**Background**

Small shops, clinics and canteens have hard floors, narrow aisles and few cleaning staff. Full-size scrubbing robots do not fit between their shelves. A specialist maker of cleaning machines, selling through dealers, needs a compact autonomous robot that sweeps, vacuums, scrubs and mops in one pass. It comes with a docking station that charges it, fills it and drains it. It is a middle-priced machine. Cleaners use it daily without training; dealers install and repair it.

**Goals**

- Work through aisles 500 mm wide, and sweep along a wall on one side.
- Scrub at least 280 mm wide, and take up the water beyond that width.
- Travel at 0.7 m/s or more.
- Scrub for 2.5 hours on a charge, drawing 180 W on average from the maker's usual 25.6 V supply.
- Carry 6 kg of water and dirt.
- Let cleaners change all worn cleaning tools, and empty the tanks, without tools.
- Let staff move it by hand when it is off; what they hold must bear a pull of 200 N.
- Stop on touching an obstacle ahead.

**Constraints**

- 3,000 robots a year, each with its station.
- Robot no higher than 700 mm when working.
- Docked, robot and station together within 650 mm of width and 1.0 m of depth, wall fittings included.
- Robot and station together no more than 50 kg dry.
- Indoor floors with ramps up to 1 in 20 and door strips up to 5 mm; water and detergent.
- The station takes an IEC C13 mains lead (100 to 240 V) and has G1/2 threads for fresh water and drain. Mains and water must be kept apart.
- The maker assembles and tests in its own hall. Its regional suppliers cover machining, casting, forging, sheet and tube work, welding, moulding of plastics and rubber, thermoforming, extrusion, printing, springs, die cutting, coating and electronics.

**Design reasoning**

## What the aisle and the loads leave

A 500 mm aisle allows a rigid width of about 450 mm. I make the body 421 mm wide and let only the squeegee and its guide wheels stand out, to 446 mm.

For loads I take a heavy robot: 36.5 kg by estimate, plus 6 kg, so 42.5 kg or 417 N. The drive must overcome:

- wet tools, 60 N × 0.5 = 30 N
- rolling, 2 % of 417 N = 8 N
- ramp, 417 / 20 = 21 N
- starting at 0.5 m/s², 21 N

That makes 80 N.

## Four choices that fix the layout

| Choice | Taken | Alternative, and why it loses |
|---|---|---|
| What carries the body | Castor in front, two omni rollers 46.5 mm behind the axle, sprung drive wheels | Castor and two rigid drive wheels. With full tanks the centre of mass is an estimated 23 mm ahead of the axle and 264 mm high, so it tips at 5.0°. Ramp and start together ask for 5.8°. |
| Scrub roller drive | Motor above the roller, belt at its end | Motor in line. Its 76 mm, and some 15 mm of bearing and coupling, leave about 274 mm of roller; 280 is asked. |
| Docking | The tail reaches over a tray; all wheels stay on the floor | Driving onto the tray. A 28 mm sill at 1 in 20 needs a 560 mm ramp, and the depth grows to 1.3 m. |
| Handle | A bar that rises 280 mm, until a strap replaces it | A fixed bar at 900 mm breaks the 700 mm limit. |

## Wheels that keep their grip

Each 130 mm hub motor sits in an arm pivoted 78 mm ahead of its axle. The spring presses with 108 N at 58 mm: 108 × 58 / 78 = 80 N, and the wheel's own 15 N makes 95 N on the tyre. At a friction of 0.6 both tyres hold 114 N. The motors give 2 × 3 N m / 0.065 m = 92 N continuously, against the 80 N needed. At 122 rpm the robot does 0.83 m/s.

At the foot of a ramp, rigid wheels would hang 226 × 46.5 / 272.5 / 20 = 1.9 mm clear. These drop by 9.5 mm.

## Wet tools behind the wheels

Scrub roller, squeegee and mop share one deck on four parallel links, so they stay level. The roller is 318 mm long. The front blade spans 386 mm, 34 mm beyond the roller on each side. The squeegee is bowed, its ends about 13 mm ahead of its middle, so that water runs to the suction port.

Two springs across the links add 30 N to the deck's weight. If all 60 N bore on the roller at 0.4, the friction of its wet pile (the 0.5 above allows for the rubber blades), it would need 60 × 0.4 × 0.035 = 0.84 N m. The 90 W motor gives 1 N m through 14 and 42 teeth.

The deck rises until the blade tips are 31 mm up, over the 28 mm sill. There the springs pull down with 44 N, on top of the deck's weight. The crank lifts 3.5 N m / 0.021 m = 167 N, and its worm gear holds the deck up.

## Dry dirt ahead of them

A 76 mm bristle roller throws litter up into a suction channel. One side brush at the right front reaches 280 mm from the middle, 70 mm past the body. Dust and wet air have separate fans, so swept dust stays out of the waste water.

## Tanks, handle and bumper

Three vessels stand in a drip tray under the lid. Its front wall shuts spills off from the electronics.

The handle's legs are 16 × 3 mm tubes. Raised, the bar is 323.5 mm above the upper bush: 100 N × 323.5 / 341 mm³ = 95 MPa in each leg, about half the yield of 6063-T6. The snap button's hole there is on the neutral side.

The bumper moves 8 mm. Near anything its sensors detect, the robot creeps at 0.1 m/s. Tripping takes 1 mm, 20 ms of delay 2 mm, and braking at 2 m/s² 2.5 mm: 5.5 mm in all.

## Materials and processes at 3,000 a year

| Pieces | Material and process | What it asks of the shape |
|---|---|---|
| Shells, top deck, lid | PC-ABS, moulded | Walls 2.5 to 3.7 mm, drafted sides, slides for side openings |
| Band, bumper, skirts, doors, lidar bay | ABS, moulded | Walls 2.5 to 3 mm, drafted, with slides where side openings need them |
| Station covers | ABS V0, moulded | The same, flame-retardant beside the mains |
| Chassis tub, squeegee carrier, bearing housings | PA6-GF30, moulded | Ribs and bosses; bearing seats milled |
| Tanks, dust box | PP, moulded | Open tops, 1° draft, a flute in each long wall |
| Uprights, decks, frames | Steel or 5052 aluminium, laser cut and bent | Inner bend radius equals thickness; clinch nuts, no tapped sheet |
| Wet deck plates, links | Stainless 304, laser cut | Flat, or one simple flange |
| Wheel arms | Aluminium A380, die cast | One casting for both sides |
| Shafts, rods, dogs | Stainless 303, turned | Round bar with milled squares, hexagons and flats |
| Roller cores, hood, handle | Aluminium 6063-T6 profiles, sawn | Constant section |
| Blades; gaskets; mop | NR; foam and EPDM; felt, die cut | Flat strips and rings |

Sheet and profiles keep tooling for the frame low. Covers and tanks have shapes that repay a mould.

## Bought parts, power and routes

I buy hub motors, gear motors, roller motors, fans, pumps, drivers, computer, lidar, cameras and charger. The pack is 25.6 V × 20 Ah = 512 Wh. With a tenth kept back for releasing the wheel brakes, scrubbing lasts 461 / 180 = 2.56 h.

Leads rise through grommets in the main deck and slots in the tank shelf. Wheel leads leave through hollow axles. The scrub motor's lead and the squeegee's hose have slack for the lift.

In the station, two sheet braces stand between the mains inlet and the water lines on either side.

## Order of assembly and service

1. Tub, castor and brush motor; uprights with the sweep drive; wheel arms, links, wet deck and wheels.
2. Main deck; battery from the front; lidar bay and bumper.
3. Lift, pump, power board and blower; skirts, side frames and waist band.
4. Bulkhead, shelf, handle and shells.
5. Tanks, lid, rollers, squeegee, mop, doors and side brush.

Rollers come out sideways behind magnetic doors, after two thumb screws each. Squeegee and mop sit in open slots under thumb screws, and pull out if an end catches.

## Check against the brief

The model that follows does not yet have the changes named below. All of them hold up its release.

| Target | Verdict |
|---|---|
| 500 mm aisle | Met: 446 mm rigid. The side brush bends against the shelf. |
| Sweeping along a wall | Met on the right |
| Scrub 280 mm; water beyond it | Met: 318 mm; 386 mm |
| 0.7 m/s | Met on open floor: 0.83 m/s. Within 0.3 m of shelves or walls it creeps at 0.1 m/s. So it misses in a 500 mm aisle: shelves alongside must no longer slow it, and stopping for people who step out is to be tested. |
| 2.5 h at 180 W | 2.56 h with a new pack, with nothing in hand for ageing; whether scrubbing draws no more than 180 W is to be tested. Sweeping too adds 110 W and leaves 1.6 h. Whether that is enough is for the buyer to say; 2.5 h would take 290 × 2.5 / 0.9 = 806 Wh. |
| 6 kg carried | Met only with gritty dirt: there is room for 4.95 L of water, of which the station fills 4.7 L at most, and for 0.8 L of dirt: 5.5 kg at the density of water. The clean tank must grow by at least 0.5 L, some 22 mm in height, and the lid rises with it. |
| Change without tools | Missed: the side brush has one M3 screw. It must become a thumb screw, and the hub must slide off its shaft by hand. Rollers, squeegee, mop and tanks need no tools. |
| Moving it by hand; 200 N | A button releases the brakes, unless the pack's own protection has cut out; for that case the button needs a small battery of its own. The legs hold a pull in the middle, at 95 MPa; a pull at one end could load one leg with twice that, about its yield. The strap asked for under this table takes the pull instead; it and its hold on the main deck are to be tested at 200 N. |
| Stop on contact | 5.5 of 8 mm at creeping speed; to be tested |
| 700 mm high | Met: 628 mm, or 650 mm with the taller tank |
| 650 mm × 1.0 m docked | Met: 572 × 873 mm |
| 50 kg | Budget 39 kg. The pieces add up to an estimated 44.5 kg, so it is to be weighed. |
| Ramps | Tips back at an estimated 9°, against 5.8° asked; to be tested |
| 5 mm strips | Lowest hard point of the chassis 9 mm; climbing to be tested |
| Mains, water and drain | Connections met: C14 inlet, two G1/2 unions. The inlet is walled off; the charger sits above the braces, so spray from a burst hose is to be tested. A sheet shield must part it from the hoses; its cooling is then to be worked out. |
| Middle price | Not costed |

One weak spot I do not accept: with the sprung wheels pushing up, a pull of (417 N × 69.5 mm − 190 N × 46.5 mm) / 900 mm = 22 N on the raised handle lifts the nose, and the robot can fall on whoever pulls; 200 N is its strength, not a towing force. A short strap at the main deck's rear edge, 204 mm up and 158 mm behind the rollers, must replace the bar, and the lid needs a new stop. Pulled up at 45° with 200 N, the strap turns the nose up with 141 N × (204 − 158) mm = 6.5 N m, and 20 N m hold it down.

Weak spots I accept:

- At 100 ml a minute the clean water lasts about 50 minutes, and the 3.2 L waste tank may fill sooner. The robot docks several times per charge.
- The nose is 300 mm ahead of the axle, so the robot cannot turn in a 500 mm aisle and backs out.
- In the middle the rear blade has only 4 mm to the mop and will lean on it.
- The sweep roller has no height setting for wear.
- Changing the battery means taking off front covers, bumper and lidar bay.
- The station's side hatch is bonded, so the whole cabinet comes off for service.

design.py (build123d, millimetres) builds the pieces and their assembly, and ends with product, the parts list, where each made piece names the folder of its shop programs. Part 1 of 6:

FILE: design.py
"""Compact four-in-one floor scrubbing robot, backed into its water and charging station.

The robot faces -y and its right side is -x. The origin lies on the floor between the drive wheels.
Pieces with one place in the product are drawn about that origin, the others about their own axis.
"""
import math
from functools import cache

from build123d import *


# ---------------------------------------------------------------- general sizes
WALL = 3  # large mouldings
FRONT_WALL = 3.7  # the front shell, whose melt runs furthest
THIN = 2.5  # small mouldings
DRAFT = 0.7  # tall smooth walls
SEAM = 0.5
WIDE_SEAM = 1.5  # between covers that hang on opposite ends of a sheet frame
SHUT_OFF = 3.5  # edges along which a mould's halves shut on each other
SHUT_SLOPE = math.tan(math.radians(SHUT_OFF))
PRESS = 0.04  # interference of pressed bushes, pins and inserts
CLINCH_M4, CLINCH_M5 = 5.4, 6.4  # holes for self-clinching nuts
SHEET = 2  # frame sheet
BEND_R = SHEET  # every bend's inner radius is its sheet's thickness
CLEAR_M3, CLEAR_M4, CLEAR_M5 = 3.4, 4.5, 5.5
CLIP_WALL = 0.8  # clip bearings
BOSS = {2.9: (5.8, 2.3), 3.5: (7, 2.8)}  # thread-forming screw: boss and pilot diameter


def both(*points):
    """Each point and its mirror image across the robot's middle."""
    return [(side * p[0], *p[1:]) for p in points for side in (-1, 1)]


def around(centre, *offsets):
    """Points at these offsets from a centre."""
    return [(centre[0] + u, centre[1] + v) for u, v in offsets]


def spread(centres, pattern):
    """A hole pattern at each of several places."""
    return [p for centre in centres for p in around(centre, *pattern)]


def grid(centre, du, dv):
    """The four corners of a hole pattern."""
    return around(centre, *[(i * du / 2, j * dv / 2) for i in (-1, 1) for j in (-1, 1)])


def ring(centre, radius, count, start=0):
    """Points on a pitch circle."""
    turns = [math.radians(start + k * 360 / count) for k in range(count)]
    return around(centre, *[(radius * math.cos(t), radius * math.sin(t)) for t in turns])


def rect(u0, u1, v0, v1, r=0):
    """Corners of a rectangle, each with its radius."""
    (u0, u1), (v0, v1) = sorted((u0, u1)), sorted((v0, v1))
    return [(u0, v0, r), (u1, v0, r), (u1, v1, r), (u0, v1, r)]


def pad(centre, du, dv, r=0):
    """The same about a centre."""
    return rect(centre[0] - du / 2, centre[0] + du / 2, centre[1] - dv / 2, centre[1] + dv / 2, r)


def symmetric(*corners):
    """An outline from the corners of its +u half."""
    return [*corners, *[(-c[0], *c[1:]) for c in reversed(corners) if c[0]]]


# ---------------------------------------------------------------- upper body
HALF, REAR = 210, 213  # at the waist
CROWN_R, REAR_R = 800, 25
SHELL_ROWS = [  # height, nose, sweep of the front's flanks in degrees, corner radius
    (180, -291, 8, 82), (266, -288, 8, 80), (351, -285, 7.5, 77), (437, -280, 7, 73), (522, -267, 5, 65), (608, -247, 3, 54)]
SHELL_LOW, WAIST, SHELL_TOP, SHOULDER_R = 188, 209, 608, 11
SHELL_HEM = WAIST + WIDE_SEAM
SHELL_SEAM = (110, 105)  # y at the waist and at the top
STEP_Y, STEP_Z = (150, 172), 584  # the handle's step
MOUTH_X, MOUTH_FRONT = 164, -198  # opening under the lid
EAVES_X, EAVES_Y = 156, (-116, -88)  # under the lid's seam the shell's flange reaches over the drip tray
SHELL_SCREW_X = 173
DECK_TAB_Y, FRONT_SHELL_SCREWS_Y, REAR_SHELL_SCREWS_Y = -93, (-140, 0, 93), (124, 140)
TOP_HALF, TOP_NOSE, TOP_REAR, TOP_LOW, TOP_Z, TOP_EDGE_R = 192, -233, 165, 609, 617, 6
LID_SEAM = -102
DECK_PINS = both((165, -208))
PULL_AT, PULL = (0, -87), (80, 20)  # the lid's finger pull
PULL_CUP, PULL_DEPTH = rect(-44, 44, -99, -62, 10), 15.5  # it reaches back under the lid for the fingertips
LID_LABEL, LABEL_DEPTH = pad((0, 72), 76, 36, 3), 0.4  # a sunk field in the lid
EYE_AT, EYE_D, EYE_LENS = (0, -163), 70, 20
EYE_SCREWS = around(EYE_AT, (-21, 0), (21, 0))
HINGE_X, HINGE_Y, HINGE_Z, HINGE_PITCH, HINGE_REACH = 100, 160, 605, 20, 13
LID_OPEN, LID_STOP = 102, (6, 5)  # it opens onto two rubber pads on the handle

FACE_TILT = 15
FACE = Plane((0, -274, 539), (1, 0, 0), (0, -math.cos(math.radians(FACE_TILT)), math.sin(math.radians(FACE_TILT))))
GLASS = [(-101, -64, 18), (101, -64, 18), (108, 64, 14), (-108, 64, 14)]
BEZEL = [(-108, -77, 26), (108, -77, 26), (130, 75, 7), (-130, 75, 7)]
BEZEL_FLARE, BEZEL_DEPTH, FACE_DEPTH = 16, 27, 30
BEZEL_EAR = [(128.7, 66, 16), (147, 74.8, 0.8)]  # its flanks blend out into the shell's shoulder
BEZEL_SCREWS = both((96, 42), (94, -14))
SOUND_SLOT = pad((0, -72.5), 136, 3, 1.4)
SOUND_DEPTH, SOUND_LAND = 11, 1  # the slot steps up inside the wall, so that both its lips end in a land
PANEL_HALF, PANEL_Z, PANEL_R, PANEL_BACK = 68, (223, 436), 29, -268
PANEL_SCREWS = both((50, 294), (38, 420))
DEPTH_CAMERA_Z, FLOOR_CAMERA_Z, COLOUR_CAMERA_Z = 394, 244, 265
DEPTH_FLOOR, LOW_FLOOR = -263, -274  # floors of the panel's two pockets
RECESS_Y, RECESS_Z, RECESS_FLOOR = (-80, 8), (267, 347), -190
STOP_Z = 540
REAR_BUTTONS = [(0, STOP_Z), (-55, STOP_Z)]  # stop button and brake release
DOCK_Z, PAD_X, PORT_X = 250, 25, 105
PORT_WAY, PORT_TAB_Y, PORT_TAB_HALF, PORT_HEAD = 33, 199, 19, 14.5  # the water ports stand on the main deck and reach through the shell
REAR_EYE_AT, LINK_EYE_AT, TAIL_SENSORS = (0, 420), (60, 420), both((165, DOCK_Z))  # docking camera, infrared link, rear cliff sensors
TAIL_SCREWS = both((35, 322))
VENTS = [(x, z) for x in (-110, 110) for z in range(290, 341, 10)]

HANDLE_Y, HANDLE_Z, HANDLE_HALF, HANDLE_BAR = 193, 617.5, 183, (25, 15, 1.5)
HANDLE_END = 20  # the caps round down to the shell over this length
LEG_X, LEG_Y, LEG_D, LEG_WALL, HANDLE_RISE = 140, 189, 16, 3, 280

# ---------------------------------------------------------------- lower body
BASE_HALF, BASE_NOSE, BASE_LOW = 209, -296, 35
BAND_LOW, BAND_REAR_LOW, BAND_NOSE, BAND_DROP = 186, 148, (-167, -152), (94, 122)
BAND_SCREWS = both((190, -130), (190, 30), (190, 170))
SLOT_FLOOR, SLOT_BACK = 150, -203
BAY_SCREWS = both((103, -193), (175, -193))
BAY_RIBS = both((30, -281), (70, -256), (95, -256), (111, -250), (185, -235))  # front ends of the ribs that keep the slot's floor level and clear of the bumper
BAY_RIB_TIP, BAY_RIB_DRAFT, BAY_RIB_LOW, BAY_RIB_BACK = 1, 0.55, 138, -189  # they run under the floor and up behind the back wall
SLOT_HOLES, SLOT_HOLE_D = both((168, 164)), 5
SONAR = (20, 20, 8)  # an ultrasonic sensor behind each of these holes hears glass
LIDAR_AT, LIDAR_D = (0, -248), 62
LIDAR_SCREWS = ring(LIDAR_AT, 22, 3, 90)
LASERS = both((76, -272))
NOTCH_HALF, NOTCH_Z = (87, 113), 99
NOTCH_PLAY = THIN + 1  # the bumper's notch slides round the sensor pockets' walls
BUMPER_TOP, BUMPER_SIDE_TOP, BUMPER_STEP, BUMPER_TRAVEL = 147, 126, -213, 8
STRIP_LEAD, BAY_SET_BACK, TUB_SET_BACK = 2, 4, 3  # at the nose; the strip stays foremost over the bumper's whole travel
BUMPER_POSTS = both((73, -266), (184, -186))
BUMPER_SLOTS = (8.6, 10.4, 10.4, 10.4)  # the first post guides it, the others leave room for shrinkage
BUMPER_SPRING_X, BUMPER_SPRING_Z, FLAG_X, FLAG_TIP = 90, 56, 62, -274
SWEEP_DOOR_FRONT = -205  # the flat of the bumper's right side, from the crease to the wheel, is the sweep roller's door
SWEEP_DOOR_SEAT, SWEEP_SEAT_END, SWEEP_GATE_TOP = THIN + 3, -78, 104  # depth and end of the wall behind it, and the top of the gate in that wall
SWEEP_DOOR_MAGNETS, SWEEP_DOOR_REST = [(-188, 56), (-188, 112), (-92, 115)], (-81, 48)
STRIP_Z, STRIP_END = (31, 54), -240
NOSE_FIELD, NOSE_FIELD_FLOOR = pad((0, 77), 68, 20, 3), -293.2  # a sunk field between the lamps
LAMP, LAMP_X, LAMP_Y, LAMP_Z, LAMP_TURN = (32, 53, 9), 123, -285.8, 87.5, 8
LAMP_SCREWS = [(0, -17), (0, 17)]
LAMP_FLAT = 0.6 - LAMP[1] / 2  # a flat on the lens's lower edge takes the gate's vestige
ARCH_R = 70
SKIRT_X, SKIRT_SEAT = 208.5, 201
SKIRT_SCREWS = [(-145, 193), (-35, 193), (75, 193)]
DOOR_FRONT, DOOR_TOP, DOOR_REAR = 70, 137, (158, 192)
DOOR_MAGNETS = [(84, 126), (112, 126), (98, 110)]
CAP_Y, CAP_Z, CAP_T = (-80, 3), (138, 183), 2
CAP_FLOOR, SWITCH_Z, SWITCH_Y, JACK_Y = 195, 163, -55, -20

# ---------------------------------------------------------------- station
STATION_HALF, STATION_TOP, STATION_R = 228, 466, 40
STATION_FACE, STATION_SEAM, STATION_BACK = 218, 225, 436
STATION_RIM, CABINET_LOW = STATION_SEAM - WIDE_SEAM, 1
NICHE_Y, NICHE_Z = 276, 115
HATCH_Y, HATCH_Z = (232, 296), (300, 376)
TRAY_HALF, TRAY_FRONT, TRAY_H, SILL_H, PLINTH_H = 286, 65, 33, 28, 14
BASIN_HALF, BASIN_Y, BASIN_FLOOR = 273, (78, 254), 3.5
GRIP_Y, GRIP_H = (131, 236), 21
SILL_HOLES, SILL_HOLE_D = both((275, 21)), 4
STATION_FRAME_Y, STATION_FRAME_Z = 281, 17
STATION_POSTS = both((130, 160), (130, 380))
BRACE_X, BRACE_WALL_X, BRACE_TOP, BRACE_SCREW_Z, BRACE_FEET_Y = 60, -11, 290, 155, (304, 412)
DOCK_POSTS, BRACE_FEET = both((BRACE_X, DOCK_Z)), both(*[(BRACE_X, y) for y in BRACE_FEET_Y])
STATION_FEET = both((125, 302), (125, 410))
STATION_ANCHORS = both((185, 330))  # for two floor screws
NOZZLE_WAY, NOZZLE_Y = 32, STATION_FACE - 2
DOCK_BUFFERS, DOCK_BUFFER = both((PORT_X, 188)), (20, 5)  # the robot backs its waist band against two rubber feet
PLUNGER_TRAVEL, PLUNGER_COLLAR = (-2, 3), (-11, -9)  # there the dock switch and both contacts are pressed in by 3 of their 5 mm
SWITCH_PLUNGER, CONTACT_PLUNGER = (6, 5.8), (8, 3.8)  # diameter, and height as pressed
FLOOD_SENSOR, FLOOD_WAY = (-165, 17), (-165, 296)  # behind the basin's rear wall, and its lead's hole in the plinth
STATION_BACK_SCREWS = both((135, 45), (135, 125))

# ---------------------------------------------------------------- running gear
WHEEL_D, WHEEL_W, WHEEL_X, WHEEL_CAP_D = 130, 38, 166, 110
AXLE_Z, AXLE_D = WHEEL_D / 2, 12
WHEEL_CAP_SCREWS = ring((0, 0), 50.5, 6)
DECK_Z = 204  # underside of the main deck
BULKHEAD_Y = -254

# ---------------------------------------------------------------- chassis
TUB_Z, TUB_INSET, TUB_NOSE_END, TUB_END = 40, 11, -175, 8
TUB_TOP, TUB_ROUND = TUB_Z + WALL, 1.5 * WALL
TUB_SCREWS = both((127, -195), (127, -62), (127, -5))
CASTOR_AT, CASTOR_H, CASTOR_D, CASTOR_TRAIL = (0, -226), 70, 50, 22
BRUSH_AT, BRUSH_R, TUFTS, TUFT_D, TUFT_DIP, TUFT_START = (-148, -244), 132, 8, 2.5, 18, 25
BRUSH_HUB_R, BRUSH_HUB_Z, TUFT_ROOT = 22, (23, 34), (18.5, 30.2)
BRUSH_SHAFT_END = BRUSH_HUB_Z[0] + 0.5 - TUB_TOP  # from the gear motor's face
BRUSH_GEARBOX = (7, 0)  # from its shaft
BRUSH_SCREWS = ring(BRUSH_GEARBOX, 15.5, 3)
CLIFF_SENSORS, CLIFF_SCREWS = both((41, -274)), [(-10, 0), (10, 0)]  # ahead of the castor
TRACK_SENSORS = both((186, -210))  # cliff sensors in the tyres' tracks
CLIFF_HOLES = spread(CLIFF_SENSORS, CLIFF_SCREWS) + spread(TRACK_SENSORS, [p[::-1] for p in CLIFF_SCREWS])
FORK_SLOT, FORK_BEAM, FORK_TRIP = (-23, -12), -21, 1  # from its screw; the flag breaks the beam after 1 mm
FORKS, FORK_Z = both((FLAG_X, FLAG_TIP + FORK_TRIP - FORK_BEAM)), 50
BUMPER_SPRING_Y = (-286.2, -260)
UPRIGHT_X = 138  # inner faces
ANTI_TIP_D, ANTI_TIP_W = 35, 16
ANTI_TIP = (46.5, ANTI_TIP_D / 2)  # the body rides on these two omni rollers and the castor; the sprung drive wheels follow the floor
DECK_TOP = DECK_Z + SHEET
DECK_SCREWS = both((151, -160), (151, -70), (151, 15))
PIVOT, ARM_X, ARM_W, PIVOT_W = (-78, AXLE_Z), 153, 22, 23.8
ARM_DROP, ARM_RISE = -7, 9  # the wheel goes 9.5 down and 12 up
ARM_TOP, ARM_BOSS, TAIL_T, TAIL_REACH, TAIL_END = 80, 21.6, 6, 100, 31
SPRING_Y, SPRING_Z = -20, (82, 129)
SPRING_BRACKET_SCREWS = [(SPRING_Y - 9, 148), (SPRING_Y + 9, 148)]
SPRING_BRACKET_T = 3
WHEEL_SPRING, BUMPER_SPRING, DECK_SPRING = (2.8, 22), (0.8, 10), (1.8, 18)  # wire and outer diameter
BUFFER = 15  # diameter and height
BATTERY_X, BATTERY_Y, BATTERY_Z = (-112, 69), (-185, -17), (101, 198)
BATTERY_PLUG = (-160, 160)
TRAY_SCREWS, GATE_SCREWS, GATE_Y = [(-140, 112), (-88, 112)], [(-75, 88), (25, 88)], BATTERY_Y[0] - 0.3
STRAP_Y, STRAP_Z = -62, BATTERY_Z[1] + 2
STRAP_SCREWS = [(BATTERY_X[0] - 12, STRAP_Y), (BATTERY_X[1] + 12, STRAP_Y)]

# ---------------------------------------------------------------- rollers and their belts
BELT_PITCH, BELT_TEETH, BELT_W, BELT_Z = 3, 85, 9, 18.35  # HTD 3M; its middle from the side plate's inner face
ROLLER_TEETH, MOTOR_TEETH = 42, 14
ROLLER_PR, MOTOR_PR = (n * BELT_PITCH / math.tau for n in (ROLLER_TEETH, MOTOR_TEETH))
BELT_FREE = BELT_TEETH * BELT_PITCH - math.pi * (ROLLER_PR + MOTOR_PR)
BELT_CENTRES = (BELT_FREE + math.sqrt(BELT_FREE ** 2 - 8 * (ROLLER_PR - MOTOR_PR) ** 2)) / 4
BELT_SLANT = math.asin((ROLLER_PR - MOTOR_PR) / BELT_CENTRES)
GUARD_R, GUARD_Z, GUARD_WALL, GUARD_POSTS, GUARD_POST = (25, 12), (9.5, 27.5), 1.6, [(38, 0), (56, 0)], (7.1, 25)
MOTOR_SCREWS, MOTOR_PILOT = ring((0, 0), 16, 4, 45), 16
MOTOR_TRAVEL = (-2, 1)  # in its slots: in to slip the belt on, out to tighten it
SHAFT_FLAT, DOG_FLAT_Z = 0.5, 24  # the flats under the pulleys' set screws: depth, and where the drive dog's begins
BEARING_D, BEARING_W, HOUSING_LENGTH, HOUSING_EAR = 22, 7, 52, 3.4  # 608 bearing
BEARING_SEAT, JOURNAL_FIT = BEARING_D - 0.06, 0.01  # the journal is m5
HOUSING_SCREWS, IDLER_SCREWS, SEAL_D = [(-20, 0), (20, 0)], [(-14, 50), (14, 50)], 19
DOG_AF, DOG_LENGTH, CORE_D, SLEEVE_BORE, ROLLER_END = 13, 20, 36, 36.1, 4.2
SWEEP_D, SWEEP_LEAN, TUNNEL_R = 76, 45, 47  # new bristles reach 84 across, and may wear by 4
SWEEP = (-126, SWEEP_D / 2)
SKID_Z = SWEEP[1] - GUARD_R[0] - 1  # the upright ends in a ramped skid, 1 mm under the belt guard
SWEEP_MOTOR = ring(SWEEP, BELT_CENTRES, 1, 90 + SWEEP_LEAN)[0]
LIP_Y, APRON_Y, RAIL_Z, LIP_TOP = SWEEP[0] + TUNNEL_R, SWEEP[0] - TUNNEL_R, 22, TUB_Z - 1
LIP_X, LIP_T, HEM_Z = (0.5 - UPRIGHT_X, UPRIGHT_X - 2.5), 2, 3  # rubber closes the chamber all round but for 2700 mm2, through which 12 to 15 L/s come in at 4.4 to 5.5 m/s
SPIGOT_D, SPIGOT_BORE, SWEEP_SPIGOT, SWEEP_SPIGOT_TOP = 28, 24, (94, SWEEP[0]), 118
FUNNEL_HALF, FUNNEL_W, FUNNEL_Z = 124, 36, (92, 97)  # suction channel in the tunnel's crown; its roof rises toward the spigot
GRIT_LEDGE_Y, GRIT_LEDGE_Z = (SWEEP[0] - 26.5, SWEEP[0] + 6.5), (80.5, 81.5)  # the channel's floor; grit is thrown onto it through an 8 mm slot, with air at 5 to 6.5 m/s
GRIT_LEDGE_SCREWS = [(x, SWEEP[0] - 22) for x in (-108, -25, 58, 118)]
BRISTLE_PITCH, BRISTLE_TWIST = 13, 11  # from tuft to tuft in a row: millimetres, degrees

# ---------------------------------------------------------------- wet deck and lift
TOOL_Z = 7  # the tools stand just over the basin's floor
LIFT, LIFT_FLOAT = 38, 14  # the crank's stroke, which lets the deck sink 4 mm after the tools touch, and the slot in its link
SCRUB_D = 70
SCRUB = (118, TOOL_Z + SCRUB_D / 2)
SCRUB_MOTOR = (SCRUB[0], SCRUB[1] + BELT_CENTRES)
PLATE_X = 163  # inner faces
HOOD_PORTS = around(SCRUB, *both((42, 10), (42, 32)))
SPRAY, SPRAY_D, SPRAY_HALF, SPRAY_INLET_X, HOOD_PAD_Z = (92, 76), 8, 160, -90, 86.5
SPRAY_HOLES_X, JET_D, SPRAY_INLET_D = range(-140, 141, 40), 0.6, 2  # 70 mm of head at 100 ml a minute
SQUEEGEE_Y, SQUEEGEE_HALF, SQUEEGEE_W, SQUEEGEE_Z = 181, 222, 40, (27, 42)
GUIDE_X, GUIDE_D, GUIDE_H = 209, 28, 10
GUIDE_WHEELS = both((GUIDE_X, SQUEEGEE_Y))
BOW_R, BOW_ANGLE = 1500, 5  # the squeegee's ends lead its middle by 13 mm, so that the water runs to the port
BOW_APEX = SQUEEGEE_Y + GUIDE_X * math.tan(math.radians(BOW_ANGLE))
BOW_CENTRE = BOW_APEX - BOW_R / math.cos(math.radians(BOW_ANGLE))
SQUEEGEE_SHOULDER = 196  # from here out its front slants back behind the guide wheel
SQUEEGEE_SPIGOT, SQUEEGEE_SPIGOT_TOP = (20, BOW_CENTRE + BOW_R), 62
CUFF, CUFF_BORES = (36, -16, 14), [(SPIGOT_D - 1, -16, 0), (32, 0, 14)]  # a rubber cuff on the hose's end is pushed over that spigot by hand
BLADE_T, BLADE_Z, BLADE_OFFSET = 3, (TOOL_Z - 3, SQUEEGEE_Z[1] - THIN), SQUEEGEE_W / 2 - THIN - 1.45
FRONT_BLADE, REAR_BLADE = (-BLADE_OFFSET, 193, range(-180, 181, 45)), (BLADE_OFFSET, 218.8, ())  # behind the middle line, half length, notches that let the water in
MOP_Y, MOP_HALF, MOP_W, MOP_T = 228, 170, 26, 6
MOP_Z = TOOL_Z + 1  # the roller gives this much, and the blades lie over by 4, before the mop bears
TOOL_SCREW_X = 151
TOOL_SCREWS_Y = {"squeegee": BOW_APEX - TOOL_SCREW_X * math.tan(math.radians(BOW_ANGLE)), "mop": MOP_Y}
LINK, LINK_T, LINK_X, ROD_D, PIN_D, PIN_SQUARE = 70, 3, 141.2, 12, 10, 7
TIE_RODS = [(80, 118), (80, 164)]
LINK_DROP = 8  # as drawn, from the middle of the stroke
LINK_SHAFTS = [(y - math.sqrt(LINK ** 2 - LINK_DROP ** 2), z + LINK_DROP) for y, z in TIE_RODS]
CRANK, CRANK_R, LIFT_X = (68, 235), 21, -35
CRANK_ANGLE = -math.degrees(math.asin(LINK_DROP / CRANK_R))
CRANK_PIN = ring(CRANK, CRANK_R, 1, CRANK_ANGLE)[0]
LIFT_LINK = math.dist(CRANK_PIN, TIE_RODS[1])
LIFT_SWING = math.degrees(math.asin(LIFT / 2 / CRANK_R))
LIFT_TOUCH = -math.degrees(math.asin((LINK_DROP + TOOL_Z) / CRANK_R)) - CRANK_ANGLE
DECK_SPRING_X, HOOK_GROOVE = 123, (8.4, 2)  # two springs pull across the links and add 30 N to the deck's weight; diameter and width of their grooves
DECK_SPRING_ENDS = (-HOOK_GROOVE[0] / 2, math.dist(LINK_SHAFTS[0], TIE_RODS[1]) + ROD_D / 2)  # the hooks bear on the far faces
HOME_R = 20
HOME_MAGNET, HOME_AT = ring((0, 0), HOME_R, 1, 180 - LIFT_SWING)[0], (CRANK[0] - HOME_R - 2, CRANK[1])  # they face each other with the deck up
LIFT_MOTOR_SCREWS = grid((11, 0), 48, 30)
LIFT_FEET = [(LIFT_X + 12, 34), (LIFT_X + 12, 116)]

# ---------------------------------------------------------------- upper frame, tanks and electrics
FRAME_X, FRAME_HALF = 182, 148  # inner faces; half length
FRAME_FEET_Y = (-120, 0, 120)
SHELF_Z = 332
SHELF_TOP = SHELF_Z + SHEET
SHELF_SCREWS, BULKHEAD_SCREWS, BULKHEAD_FEET = both((125, SHELF_Z - 10)), both((88, SHELF_Z - 10)), both((85, BULKHEAD_Y + 12))
BEAM_Y = HINGE_Y - 1 - SHEET
BEAM_SCREWS, CARRIER_SCREWS, CARRIER_Z, HINGE_SCREW_Z = [(138, 513), (138, 561)], both((110, 520), (110, 554)), (500, 574), 592
CAMERA_SCREWS, SIDE_SENSOR_SCREWS, SIDE_SENSOR_EAR = [(-40, 0), (40, 0)], [(-29, 0), (29, 0)], 1.2
BUTTON_WAYS = [(x, 182) for x, _ in REAR_BUTTONS]
DRIP_TRAY, DRIP_WALL, DRIP_DRAIN, DRIP_TAIL = rect(-160, 160, -73, 154, 10), 2, (-80, 130), 18
DRIP_FRONT, DRIP_OUTFALL = LID_SEAM - 20, (DRIP_DRAIN[0], 168, 124)  # its front rim; its hose ends over the station's basin, ahead of the squeegee
DRIP_FLOOR, DRIP_RIM, DRIP_TOP, DRIP_SPRUE = SHELF_TOP + DRIP_WALL, SHELF_TOP + 40, 603, (0, -62)
TANK_Z, TANK_DRAFT, DISH = (DRIP_FLOOR + 3, 593), 1, 12
FLUTE, LEDGE_Z, TANK_GRIP = rect(-20, 22, -12, 12, 9), 569, (20, 10)  # a flute stiffens each long wall, and the grip lies across their ends
CLEAN_TANK, WASTE_TANK, DUST_BOX = rect(-160, -34, -71, 146, 20), rect(-27, 160, 20, 146, 20), rect(-27, 160, -71, 15, 20)
WASTE_IN, WASTE_OUT, DUST_IN, DUST_OUT = (20, 116), (34, 60), (124, -36), (14, -32)
WASTE_PIPES, DUST_PIPES = [(WASTE_IN, 566), (WASTE_OUT, 555)], [(DUST_IN, 365), (DUST_OUT, 365)]
CLEAN_VALVES, DRAIN_VALVE, OVERFLOW = [(-130, -20), (-92, 8)], (136, 82), ((-62, 112), 566)  # feed and fill; drain; a standpipe that spills into the drip tray
FILL_LINE, DRAIN_LINE = (3.5, 6.5, 8), (10, 12.5, 16)  # bore, hose tail, and the dock nozzle's spigot
FLOAT_CAGE, FLOAT_D, FLOAT_SEAT_D, FLOAT_ROOM = (-35, 0), 32, 22, (-58, -10)  # from the standpipe's mouth
FLOAT_WINDOW = 22  # the air passes over the ball without lifting it
FLOAT_LIFT = FLOAT_ROOM[1] - FLOAT_ROOM[0] - (FLOAT_D + math.sqrt(FLOAT_D ** 2 - FLOAT_SEAT_D ** 2)) / 2
BAG_FLAP_D, BAG_FLAP_TAB, BAG_FLAP_Z = 32, rect(-20, 0, -5, 5), (1.5, 3)  # the dust bag's non-return flap
GASKET_T, GASKET_SET = 3, 2.1
DUCT, DUCT_Z, DUCT_SCREWS = rect(6, 100, 10, 80, 20), 310, grid((53, 45), 105, 30)  # wet air only; the dust box has a fan of its own
SPIGOT_SCREWS, FAN_SCREWS, DUCT_FLANGE = [(-26, 0), (26, 0)], [(-30, 0), (30, 0)], 2
SHELF_SPIGOT_SCREWS = around(WASTE_IN, *SPIGOT_SCREWS) + around(DUST_IN, *[p[::-1] for p in SPIGOT_SCREWS]) + around(DUST_OUT, *FAN_SCREWS)
FAN_D, FAN_H = 46, 62
BLOWER_AT, BLOWER_D, BLOWER_H, BLOWER_TURN, BLOWER_FEET = (68, 42), 130, 85.5, 23, ring((0, 0), 74, 3, 10)
OUTLET, OUTLET_D, ELBOW_D = (47, 63), 30, 36
EXHAUST_REACH = 124  # along the outlet; the air leaves behind the scrub motor
EXHAUST_WAY = ring(ring(BLOWER_AT, OUTLET[0], 1, BLOWER_TURN)[0], EXHAUST_REACH, 1, BLOWER_TURN + 90)[0]
PUMP_AT, PUMP_SCREWS = (-130, 45), [(-21, 0), (21, 0)]
VALVES, VALVE_SCREWS = [(-130, 110), (-92, 80)], [(-17, 0), (17, 0)]
DRIVERS, DRIVER_SCREWS = [(29, -104), (-82, -104)], grid((0, 0), 100, 44)  # wheels, rollers
POWER_AT, POWER_SIZE, CONTROL_AT, CONTROL_SIZE = (0, -187), (190, 80), (62, -145), (140, 100)
STATION_BOARD = (100, 70)
POWER_HOLES, CONTROL_HOLES, STATION_BOARD_HOLES = (grid((0, 0), w - 10, h - 10) for w, h in (POWER_SIZE, CONTROL_SIZE, STATION_BOARD))
POWER_HOLES += [(0, y) for _, y in POWER_HOLES[:2]]
BOARD_T, STANDOFF_H, MAIN_FUSES = 1.6, 8, [(67, -27), (9, -27)]  # wheels, tools
COMPUTER_AT, COMPUTER_SCREWS = (-90, -145), grid((0, 0), 132, 70)
SPEAKER_AT, SPEAKER_SCREWS = (-62, -222), [(-26, 0), (26, 0)]
RISER, WHEEL_WAY, SWITCH_WAY, SCRUB_WAY, FEED_WAY = (125, -168), (112, 0), (-172, -168), (66, 98), (-130, 158)
DUST_WAY, WASTE_WAY = (108, -88), (20, 151)
ROUND_WAY, OVAL_WAY, HOSE_WAY, SHELF_WAY = (18, 18, 9), (24, 34, 8), (46, 58, 23), (160, 16, 8)
ROUND_WAYS, SHELF_WAYS_Y = (*both(WHEEL_WAY), SWITCH_WAY, SCRUB_WAY, FEED_WAY), (-212, -85)
OVAL_WAYS = both(RISER) + [DRIP_DRAIN]
DECK_WAYS = [pad(p, *way) for way, points in ((ROUND_WAY, ROUND_WAYS), (OVAL_WAY, OVAL_WAYS), (HOSE_WAY, (DUST_WAY, WASTE_WAY))) for p in points]
SHELF_WAYS = [(52, y) for y in SHELF_WAYS_Y]
LEVEL_SENSORS = [(-100, DRIP_TRAY[2][1] - DRIP_WALL + 0.18, DRIP_FLOOR + 15), (135, BEAM_Y, 514), (-135, BEAM_Y, 552)]  # clean tank empty, waste tank full, clean tank full
POWER_PLUGS = {"battery": (85, -14), "wheels": (22, 35.5), "blower": (-14, 35.5), "fan": (-28, 35.5), "rollers": (-42, 35.5), "pads": (-88, 16), "socket": (-88, -4),
               "switch": (-70, -33), "controller": (-50, -33), "stop": (-28, -33), "safety": (63, 33), "brakes": (69, 26), "release": (83, 26)}
CONTROL_FRONT = ("right lamp", "right laser", "right fork", "right cliff", "brush", "drivers", "left cliff", "left fork", "left laser", "left lamp")
CONTROL_REAR = ("safety", "lift", "fill valve", "feed valve", "feed pump", "blower", "fan")
CONTROL_PLUGS = {**{name: (11 * k - 50, -42) for k, name in enumerate(CONTROL_FRONT)}, **{name: (16 * k - 48, 40) for k, name in enumerate(CONTROL_REAR)},
                 "safety": (-50.3, 40), "power": (62, -8), "computer": (-62, -6), "levels": (-62, 14), "home": (-62, -23), "right sonar": (-52, 12), "left sonar": (36, -31),
                 "right track": (-22, -31), "left track": (22, -31), "right tail": (32, 29), "left tail": (48, 29)}
STATION_PLUGS = {"charge": (6, -28), "contacts": (4, 14), "supply": (-12, -28), "switch": (-26, -28), "valve": (-40, -16), "pump": (40, -16), "link": (30, 28), "basin": (-40, 9)}
CHARGER_AT, CHARGER_SCREWS = (0, 345), grid((0, 0), 170, 70)
STATION_PUMP, STATION_VALVE = (PORT_X, 335), (-PORT_X, 344)
DRAIN_PUMP_SCREWS, DRAIN_PUMP_INLET, DRAIN_PUMP_OUTLET = [(-27, 0), (27, 0)], 124, (38, 20)  # the tips of its hose tails
MAINS_AT, EARTH_AT, UNIONS = (0, 110), (30, 70), both((PORT_X, 39))  # the mains enter well above the water


# ================================================================ modelling features
def level(axis, at):
    """The sketch plane square to an axis. Its coordinates are (y, z), (x, z) or (x, y)."""
    return {"x": Plane.YZ.offset(at), "y": Plane.XZ.offset(-at), "z": Plane.XY.offset(at)}[axis]


def spot(axis, point, at):
    """The point in space that lies in such a sketch."""
    return level(axis, at).from_local_coords(point)


def outline(corners, inset=0):
    """A face of lines and arcs from corners (u, v, radius), drawn in all round by inset."""
    points = [Vector(c[0], c[1]) for c in corners]
    if sum(p.cross(q).Z for p, q in zip(points, points[1:] + points[:1])) < 0:
        return outline(corners[::-1], inset)
    bends = []
    for k, (corner, p) in enumerate(zip(corners, points)):
        come, go = (p - points[k - 1]).normalized(), (points[(k + 1) % len(points)] - p).normalized()
        turn = math.atan2(come.cross(go).Z, come.dot(go))
        inward = Vector(0, 0, 1).cross(come + go).normalized()
        p += inward * (inset / math.cos(turn / 2))
        sense = math.copysign(1, turn)
        r = max(corner[2] - sense * inset, 0.4) if any(corner[2:]) else 0
        leg = r * math.tan(abs(turn) / 2)
        bends.append((p - come * leg, p + inward * (sense * r * (1 / math.cos(turn / 2) - 1)), p + go * leg, r))
    edges = []
    for (start, middle, end, r), following in zip(bends, bends[1:] + bends[:1]):
        edges += [Edge.make_three_point_arc(start, middle, end)] if r else []
        edges += [Edge.make_line(end, following[0])] if (following[0] - end).length > 1e-6 else []
    return Face(Wire(edges))


def prism(corners, start, end, axis="z", inset=0, draft=0, edge=0):
    """An outline extruded from start to end. It narrows by draft on the way, and edge rounds the far end."""
    with BuildPart() as body:
        first = level(axis, start) * outline(corners, inset)
        if draft:
            loft([first, level(axis, end) * outline(corners, inset + abs(end - start) * math.tan(math.radians(draft)))], ruled=True)
        else:
            extrude(first, amount=end - start, dir=spot(axis, (0, 0), 1))
        if edge > 0:
            fillet([e for e in body.edges() if abs(tuple(e @ 0.5)["xyz".index(axis)] - end) < 1e-4], edge)
    return body.part


def blend(first, start, second, end, axis="z", inset=0):
    """A ruled loft from one outline to another."""
    with BuildPart() as body:
        loft([level(axis, start) * outline(first, inset), level(axis, end) * outline(second, inset)], ruled=True)
    return body.part


def rod(d, start, end, at=(0, 0), axis="z", draft=0):
    """A cylinder from start to end, or a cone that narrows by draft."""
    length = abs(end - start)
    base = Plane(spot(axis, at, start), z_dir=spot(axis, (0, 0), end - start))
    if draft:
        return Solid.make_cone(d / 2, d / 2 - length * math.tan(math.radians(draft)), length, base)
    return Solid.make_cylinder(d / 2, length, base)


def turned(profile):
    """A profile of corners (r, z, radius) revolved about z."""
    with BuildPart() as body:
        revolve(Plane.XZ * outline(profile), Axis.Z)
    return body.part


def cut(*tools):
    add(list(tools), mode=Mode.SUBTRACT)


def keep(tool):
    add(tool, mode=Mode.INTERSECT)


def holes(points, d, start, end, axis="z", draft=0):
    cut(*[rod(d, start, end, p, axis, draft) for p in points])


def bosses(points, tip, root, axis="z", screw=3.5):
    """Drafted screw bosses that stand on a wall at root, cored down to it."""
    outside, pilot = BOSS[screw]
    add([rod(outside, tip, root + math.copysign(0.8, root - tip), p, axis, -DRAFT) for p in points])
    holes(points, pilot, tip, root, axis, 0.55)


def edges_at(shape, axis, at):
    """The edges that lie in a plane square to an axis."""
    return [e for e in shape.edges() if all(abs(tuple(e @ t)["xyz".index(axis)] - at) < 1e-3 for t in (0, 0.4, 1))]


def inside_corners(shape, least=45):
    """The edges at which two faces meet in a notch of so many degrees or more."""
    normals, corners = {}, []
    for face in shape.faces():
        for edge in face.edges():
            if edge.length > 1e-3:
                normal = face.normal_at(edge @ 0.5)
                other = normals.setdefault(edge, normal)
                if normal.get_angle(other) > least and normal.cross(other).dot(edge % 0.5) < 0:
                    corners.append(edge)
    return corners


def flange(start, end, out, up, height, angle=90, corner=3, thick=SHEET):
    """A bent sheet flange on the edge start-end of the sheet's inner face. It leaves along out and turns toward up."""
    start, end, out, up = Vector(start), Vector(end), Vector(out), Vector(up)
    edge, centre = end - start, start + up * thick
    hinge = Axis(centre, out.cross(up))
    section = Face(Wire.make_polygon([start, end, end - up * thick, start - up * thick]))
    way = out.rotate(Axis((0, 0, 0), hinge.direction), angle)
    with BuildPart() as leg:
        add(Solid.revolve(section, angle, hinge))
        extrude(section.rotate(hinge, angle), amount=height - 2 * thick, dir=way)
        tips = leg.edges().group_by(Axis((0, 0, 0), way))[-1]
        if corner:
            fillet([e for e in tips if e.length < edge.length / 2], corner)
    add(leg.part)


def mirrored(piece):
    """The piece for the other side."""
    with BuildPart() as other:
        add(piece.mirror(Plane.YZ))
    return other.part


X, Y, Z = Vector(1, 0, 0), Vector(0, 1, 0), Vector(0, 0, 1)
FAR = 400  # beyond the body, for cuts that run right through


# ================================================================ shells and covers
# A *_form(inset) is a cover's outer body drawn in by inset; the cover is that body less the one a wall further in.
def plan(half, nose, rear, sweep=8, corner=82, rear_r=REAR_R):
    """The body seen from above: a crowned front between two large corners."""
    apex = nose - CROWN_R * (1 / math.cos(math.radians(sweep)) - 1)
    return symmetric((0, apex, CROWN_R), (half, apex + half * math.tan(math.radians(sweep)), corner), (half, rear, rear_r))


def lean(z):
    """How far the shells' sides and back have drawn in at this height."""
    return (z - SHELL_ROWS[0][0]) * math.tan(math.radians(DRAFT))


def base_plan(set_back=0):
    return plan(BASE_HALF, BASE_NOSE + set_back, REAR)


BASE = base_plan()


@cache
def shell_form(inset):
    with BuildPart() as form:
        loft([level("z", min(z, SHELL_TOP - min(inset, WALL))) * outline(plan(HALF - lean(z), nose, REAR - lean(z), sweep, corner), inset)
              for z, nose, sweep, corner in SHELL_ROWS])
        fillet(form.faces().sort_by(Axis.Z)[-1].edges(), SHOULDER_R - inset)
        slope = (STEP_Y[1] - STEP_Y[0]) / (SHELL_TOP - STEP_Z)
        cut(prism([(STEP_Y[0] - 20 * slope, SHELL_TOP + 20), (STEP_Y[1], STEP_Z, 5), (FAR, STEP_Z), (FAR, SHELL_TOP + 20)], -FAR, FAR, "x", -inset))
    return form.part


def seam_y(z):
    return SHELL_SEAM[0] + (SHELL_SEAM[1] - SHELL_SEAM[0]) * (z - WAIST) / (SHELL_TOP - WAIST)


def front_zone(lift=0):
    """The front shell's share of the body."""
    low, waist = SHELL_LOW + lift, SHELL_HEM + lift
    return prism([(-FAR, low), (BAND_NOSE[0], low, 6), (BAND_NOSE[1], waist, 6), (seam_y(waist), waist), (seam_y(700), 700), (-FAR, 700)], -FAR, FAR, "x")


def rear_zone():
    return prism([(seam_y(SHELL_HEM) + SEAM, SHELL_HEM), (FAR, SHELL_HEM), (FAR, 700), (seam_y(700) + SEAM, 700)], -FAR, FAR, "x")


def face_notch():
    tip_u, tip_v, _ = BEZEL_EAR[1]
    return FACE * prism(symmetric(BEZEL[1], *BEZEL_EAR, (tip_u + tip_v * SHUT_SLOPE, 2 * tip_v)), -70, 30, inset=-SEAM - 0.3)


PANEL = rect(-PANEL_HALF, PANEL_HALF, *PANEL_Z, PANEL_R)
RECESS = rect(*RECESS_Y, *RECESS_Z, 8)


def panel_window():
    return prism(PANEL, PANEL_BACK, -FAR, "y", -0.3, -1)


def recess_window():
    return prism(RECESS, -HALF + 6, -FAR, "x", 0, -1)


def make_front_shell():
    with BuildPart() as shell:
        add(shell_form(0))
        cut(shell_form(FRONT_WALL))
        keep(front_zone())
        eaves = [(MOUTH_X, EAVES_Y[0] - 3, 2), (EAVES_X, EAVES_Y[0], 3), (EAVES_X, EAVES_Y[1], 3), (MOUTH_X, EAVES_Y[1] + 3, 2)]
        cut(prism(symmetric((MOUTH_X, MOUTH_FRONT, 20), *eaves, (MOUTH_X, FAR)), SHELL_TOP - 6, SHELL_TOP + 1))
        cut(face_notch(), panel_window(), recess_window())
        holes(both(*[(SHELL_SCREW_X, y) for y in (DECK_TAB_Y, *FRONT_SHELL_SCREWS_Y)]), CLEAR_M4, SHELL_TOP - 5, SHELL_TOP + 1)
        holes(DECK_PINS, 7.5, SHELL_TOP - 4, SHELL_TOP + 1)
    return shell.part


def rear_wall(x, z):
    """A place on the rear shell's outer face, z pointing out."""
    return Plane((x, REAR - lean(z), z), (1, 0, 0), (0, math.cos(math.radians(DRAFT)), math.sin(math.radians(DRAFT)))).location


def rear_windows():
    """Holes for the buttons, sensors, charging pads, water ports and screws, and the cooling slots."""
    rounds = [(p, d) for d, points in ((22.3, [*REAR_BUTTONS, REAR_EYE_AT, *TAIL_SENSORS]), (12.4, [LINK_EYE_AT]), (6.4, both((PAD_X, DOCK_Z))),
                                       (PORT_WAY, both((PORT_X, DOCK_Z))), (CLEAR_M4, TAIL_SCREWS)) for p in points]
    inside = lambda z: REAR - lean(z) - WALL - 0.5
    return ([rod(d, inside(p[1]), FAR, p, "y", -1) for p, d in rounds]
            + [prism(pad(p, 80, 4, 1.5), inside(p[1]), REAR + 80, "y", 0, -1) for p in VENTS])


def make_rear_shell():
    with BuildPart() as shell:
        add(shell_form(0))
        cut(shell_form(WALL))
        fillet(inside_corners(shell), WALL / 2)
        keep(rear_zone())
        cut(prism(rect(-MOUTH_X, MOUTH_X, 0, STEP_Y[1] + 4, 2), STEP_Z - 6, SHELL_TOP + 1))
        cut(*[prism(rect(x - 9, x + 9, 150, y + 9, 9), STEP_Z - 6, STEP_Z + 1) for x, y in both((LEG_X, LEG_Y))])
        cut(*rear_windows())
        holes(both(*[(SHELL_SCREW_X, y) for y in REAR_SHELL_SCREWS_Y]), CLEAR_M4, SHELL_TOP - 5, SHELL_TOP + 1)
    return shell.part


def top_form(inset, front, rear):
    """The low cap that the top deck and the lid share."""
    with BuildPart() as form:
        add(prism(plan(TOP_HALF, TOP_NOSE, TOP_REAR, 3, 44, 10), TOP_LOW, TOP_Z - inset, "z", inset, 3, TOP_EDGE_R - inset))
        keep(prism(rect(-FAR, FAR, front, rear), TOP_LOW - 1, TOP_Z + 1, "z", inset, 1))
    return form.part


def top_deck_form(inset):
    return top_form(inset, -FAR, LID_SEAM - SEAM / 2)


def lid_form(inset):
    return top_form(inset, LID_SEAM + SEAM / 2, FAR)


def make_top_deck():
    ceiling = TOP_Z - THIN
    with BuildPart() as deck:
        add(top_deck_form(0))
        cut(top_deck_form(THIN))
        fillet(inside_corners(deck), THIN / 2)
        add(prism(pad((0, LID_SEAM - (SEAM + THIN) / 2), 2 * EAVES_X - 2, THIN - 0.5), TOP_LOW + 1, DRIP_TOP - 2, draft=1))  # drip edge, which hangs inside the drip tray
        add([prism(rect(x - 8, x + 8, LID_SEAM - 2, y + 7, 1), SHELL_TOP, SHELL_TOP + THIN) for x, y in both((SHELL_SCREW_X, DECK_TAB_Y))])
        holes(both((SHELL_SCREW_X, DECK_TAB_Y)), CLEAR_M4, SHELL_TOP, TOP_Z)
        bosses(DECK_PINS, SHELL_TOP - WALL, ceiling)
        bosses(EYE_SCREWS, ceiling - 9, ceiling, screw=2.9)
        cut(rod(EYE_D + 0.4, TOP_Z - 0.8, TOP_Z, EYE_AT), rod(EYE_LENS + 0.5, ceiling, TOP_Z, EYE_AT))
    return deck.part


def lid_notches():
    """Room for the top deck's tabs, and the relief in the back edge."""
    return [prism(pad(p, wide, 8), TOP_LOW - 1, TOP_LOW + 2, draft=5) for p, wide in [*[(p, 19) for p in both((SHELL_SCREW_X, LID_SEAM))], ((0, TOP_REAR - 1), 52)]]


HINGE_SCREWS_X = [x + u for x in (-HINGE_X, HINGE_X) for u in (-HINGE_PITCH / 2, HINGE_PITCH / 2)]


def make_lid():
    ceiling = TOP_Z - THIN
    with BuildPart() as lid:
        add(lid_form(0))
        cut(lid_form(THIN), *lid_notches(), prism(pad(PULL_AT, *PULL, PULL[1] / 2), ceiling, TOP_Z))
        cut(prism(LID_LABEL, TOP_Z, TOP_Z - LABEL_DEPTH))
        ribs = [(pad(p, 1.5, 226), HINGE_Z - 5) for p in both((HINGE_X - 19, 38), (HINGE_X + 19, 38))] + [(pad((0, y), 320, 1.4), TOP_LOW + 1) for y in (-35, 40, 115)]
        ribs += [(pad((x, 134), 1.5, 42), HINGE_Z + 1) for x in HINGE_SCREWS_X] + [(pad(p, 38, 1.5), HINGE_Z + 1) for p in both((HINGE_X, HINGE_Y - HINGE_REACH))]
        add([prism(rib, ceiling + 0.5, low, draft=0.6) for rib, low in ribs])
        bosses([(x, HINGE_Y - HINGE_REACH) for x in HINGE_SCREWS_X], HINGE_Z + 1, ceiling, screw=2.9)
        bosses(both((SHELL_SCREW_X + 4, -55)), SHELL_TOP, ceiling, screw=2.9)  # feet on which it shuts
    return lid.part


def pull_form(inset):
    return prism(PULL_CUP, TOP_Z - THIN, TOP_Z - THIN - PULL_DEPTH + inset, "z", inset, 2, 5 - inset)


def make_lid_pull():
    with BuildPart() as cup:
        add(pull_form(0))
        cut(pull_form(2))
    return cup.part


def bezel_form(inset):
    with BuildPart() as form:
        rim = [(u + math.copysign(3, u), v + math.copysign(3, v), r + 3) for u, v, r in GLASS]
        face = -inset - 2 if inset else 0  # the glass lies 2 deep
        share = -face / BEZEL_FLARE
        front = [tuple(a + (b - a) * share for a, b in zip(p, q)) for p, q in zip(rim, BEZEL)]
        loft([level("z", -BEZEL_DEPTH) * outline(BEZEL, inset - 0.3), level("z", -BEZEL_FLARE - inset / 2) * outline(BEZEL, inset),
              level("z", face) * outline(front, 1.4 * inset)], ruled=True)
        add(prism(symmetric((BEZEL_EAR[0][0] - 5, 45), *BEZEL_EAR), -BEZEL_DEPTH, -BEZEL_FLARE - 0.3 - inset, "z", inset, 1))
    return form.part

def make_bezel():
    with BuildPart() as bezel:
        add(bezel_form(0))
        cut(bezel_form(THIN))
        fillet(edges_at(bezel, "z", -2 - THIN), THIN / 2)
        cut(prism(GLASS, -2, 1, inset=-0.3, draft=-2), prism(pad((0, 0), 172, 106, 3), -8, 0))
        cut(prism(SOUND_SLOT, -SOUND_DEPTH, 0), Pos(0, SOUND_LAND) * prism(SOUND_SLOT, -BEZEL_FLARE - 2, 0.6 - SOUND_DEPTH))
        bosses(BEZEL_SCREWS, -FACE_DEPTH, -2 - THIN)
    return bezel.part


@cache
def panel_form(inset, edge=0):
    with BuildPart() as form:
        add(prism(PANEL, BULKHEAD_Y - 3, -300, "y", inset - 0.15, 1))
        keep(shell_form(SEAM + inset))
        if edge:
            fillet(form.faces().sort_by(Axis.Y)[0].edges(), edge)
        cut(blend(symmetric((63, 308, 4), (63, 410, 14)), -287, symmetric((25, 384, 2), (25, 405, 4)), DEPTH_FLOOR + inset, "y", -inset).moved(Pos(0, inset / 3, 0)))
        cut(blend(symmetric((63, 227, 24), (63, 274, 3), (28, 255, 8)), -290, symmetric((27, 237, 4), (27, 253, 2), (17, 251, 8)),
                  LOW_FLOOR + inset, "y", -inset).moved(Pos(0, inset / 3, 0)))
    return form.part


def make_sensor_panel():
    with BuildPart() as panel:
        add(panel_form(0))
        cut(panel_form(THIN, 1.5))
        fillet([e for e in inside_corners(panel, 8) if (e @ 0.5).Y < LOW_FLOOR - 1], THIN / 2)  # behind the pockets' mouths
        for x, z in PANEL_SCREWS:
            back = min(p.Y for p, _ in shell_form(SEAM + THIN).find_intersection_points(Axis((x, 0, z), Y)))
            bosses([(x, z)], BULKHEAD_Y, back, "y")
        cut(prism(pad((0, DEPTH_CAMERA_Z), 44, 14, 3), DEPTH_FLOOR - 1, DEPTH_FLOOR + 5, "y"), prism(pad((0, FLOOR_CAMERA_Z), 44, 9, 3), LOW_FLOOR - 1, LOW_FLOOR + 5, "y"))
        add(rod(19, -286.5, -289.5, (0, COLOUR_CAMERA_Z), "y", 30))  # raised rim round the lens
        holes([(0, COLOUR_CAMERA_Z)], 12.5, -295, -282, "y")
    return panel.part


def side_recess_form(inset):
    """About the shell's outer face, x pointing in. Its collar is bonded into the shell's window."""
    floor = rect(RECESS_Y[0] + 22, RECESS_Y[1] - 8, RECESS_Z[0] + 24, RECESS_Z[1] - 3, 7)
    with BuildPart() as form:
        loft([level("x", -1.2) * outline(RECESS, inset - 0.02), level("x", 4 - inset / 2) * outline(RECESS, inset + 0.07),
              level("x", HALF + RECESS_FLOOR - inset) * outline(floor, inset)], ruled=True)
    return form.part


SIDE_EYE = ((RECESS_Y[0] + RECESS_Y[1]) / 2 + 7, (RECESS_Z[0] + RECESS_Z[1]) / 2 + 10)


def make_side_recess():
    with BuildPart() as recess:
        add(side_recess_form(0))
        add(prism(RECESS, -1.2, 0, "x", -2))
        cut(side_recess_form(2), prism(pad(SIDE_EYE, 44, 42, 4), 12, 25, "x"))
    return recess.part


def handle_cap_form(inset):
    """About the end of the bar, z pointing out."""
    with BuildPart() as form:
        add(prism(symmetric((10, -31.5, 8), (15.5, -10, 20), (15.5, 10.5, 6)), -12, HANDLE_END - inset, "z", inset, 1, 5 - inset))
        keep(prism([(-40, -20), (11, -20), (11, HANDLE_END + 1, HANDLE_END), (-40, HANDLE_END + 1)], -20, 20, "x", inset))
    return form.part


def make_handle_cap():
    wide, high, wall = HANDLE_BAR
    bore = pad((0, 0), wide - 2 * wall, high - 2 * wall, 2.5)
    with BuildPart() as spigot:  # bonded into the tube
        add(prism(bore, HANDLE_END, -10, inset=-0.09, draft=0.55))
        cut(prism(bore, -10, HANDLE_END, inset=1.5, draft=0.55))
        keep(handle_cap_form(1.5))
    with BuildPart() as cap:
        add(handle_cap_form(0))
        cut(handle_cap_form(2))
        fillet(inside_corners(cap, 5), 1)
        add(spigot.part)
        fillet(inside_corners(cap, 5), 0.8)
    return cap.part


def band_form(inset):
    return prism(plan(HALF + 0.4, -291, REAR + 0.4), BAND_REAR_LOW - 3, WAIST - inset, "z", inset, DRAFT, inset / 2)


def band_hem(lift=0):
    """All that lies under the band's lower edge."""
    low, rear = BAND_LOW + lift, BAND_REAR_LOW + lift
    return prism([(-FAR, 0), (FAR, 0), (FAR, rear), (BAND_DROP[1] + lift, rear, 8), (BAND_DROP[0] + lift, low, 8), (-FAR, low)], -FAR, FAR, "x")


def band_nose():
    """All that lies ahead of the band's slanted ends."""
    run = (BAND_NOSE[1] - BAND_NOSE[0]) / (SHELL_HEM - SHELL_LOW)
    return prism([(-FAR, SHELL_LOW - 40), (BAND_NOSE[0] + 1.5 - 40 * run, SHELL_LOW - 40), (BAND_NOSE[0] + 1.5 + 40 * run, SHELL_LOW + 40), (-FAR, SHELL_LOW + 40)], -FAR, FAR, "x")


def make_waist_band():
    shell = plan(HALF - lean(WAIST), -291, REAR - lean(WAIST))
    with BuildPart() as band:
        add(prism(shell, WAIST - 1, WAIST + 5, "z", FRONT_WALL + 0.3, 2))  # lip inside the shells
        cut(prism(shell, WAIST - 1, WAIST + 5, "z", FRONT_WALL + 2.3, -2), prism(rect(-FAR, FAR, -FAR, BAND_NOSE[1] + 8), WAIST - 2, WAIST + 6, draft=-3))
        add(band_form(0))
        cut(band_form(WALL), band_hem(), band_nose())
        cut(prism(rect(-185, 185, -FAR, LEG_Y + 11, 8), WAIST - 5, WAIST + 1))
        fillet(inside_corners(band), WALL / 4)
        holes(BAND_SCREWS, CLEAR_M4, WAIST - 5, WAIST + 1)
    return band.part


def wheel_arch():
    """Round over the wheel, opening a little toward the floor."""
    with BuildPart() as arch:
        add(rod(2 * ARCH_R, -FAR, FAR, (0, AXLE_Z), "x"))
        add(prism(symmetric((ARCH_R + (AXLE_Z + 20) * SHUT_SLOPE, -20), (ARCH_R - 0.1, AXLE_Z + 2)), -FAR, FAR, "x"))
    return arch.part


def joggle(root_z, end_z, seat, thick, y0, y1):
    """A strip of the skirt that steps in to x = seat and runs on to end_z."""
    way = math.copysign(1, end_z - root_z)
    inside = SKIRT_X - THIN
    section = [(inside + 1, root_z), (inside, root_z), (seat + thick, root_z + 0.2 * way), (seat + thick, end_z), (seat, end_z),
               (seat, root_z - 2 * way), (inside + 1, root_z - 2.3 * way)]
    with BuildPart() as strip:
        add(prism(section, y0 - 1, y1 + 1, "y"))
        keep(prism(rect(y0, y1, 0, FAR), SKIRT_X, seat - 1, "x", draft=1))
    return strip.part


SKIRT_STRIP_Y, DOOR_LEDGE_Y = (-158, 86), (DOOR_FRONT + 5, DOOR_MAGNETS[1][0] + 9)
CAP, WELL = rect(*CAP_Y, *CAP_Z, 7)[:2] + rect(*CAP_Y, *CAP_Z, 1.5)[2:], pad((sum(CAP_Y) / 2, SWITCH_Z), 74, 28, 5)
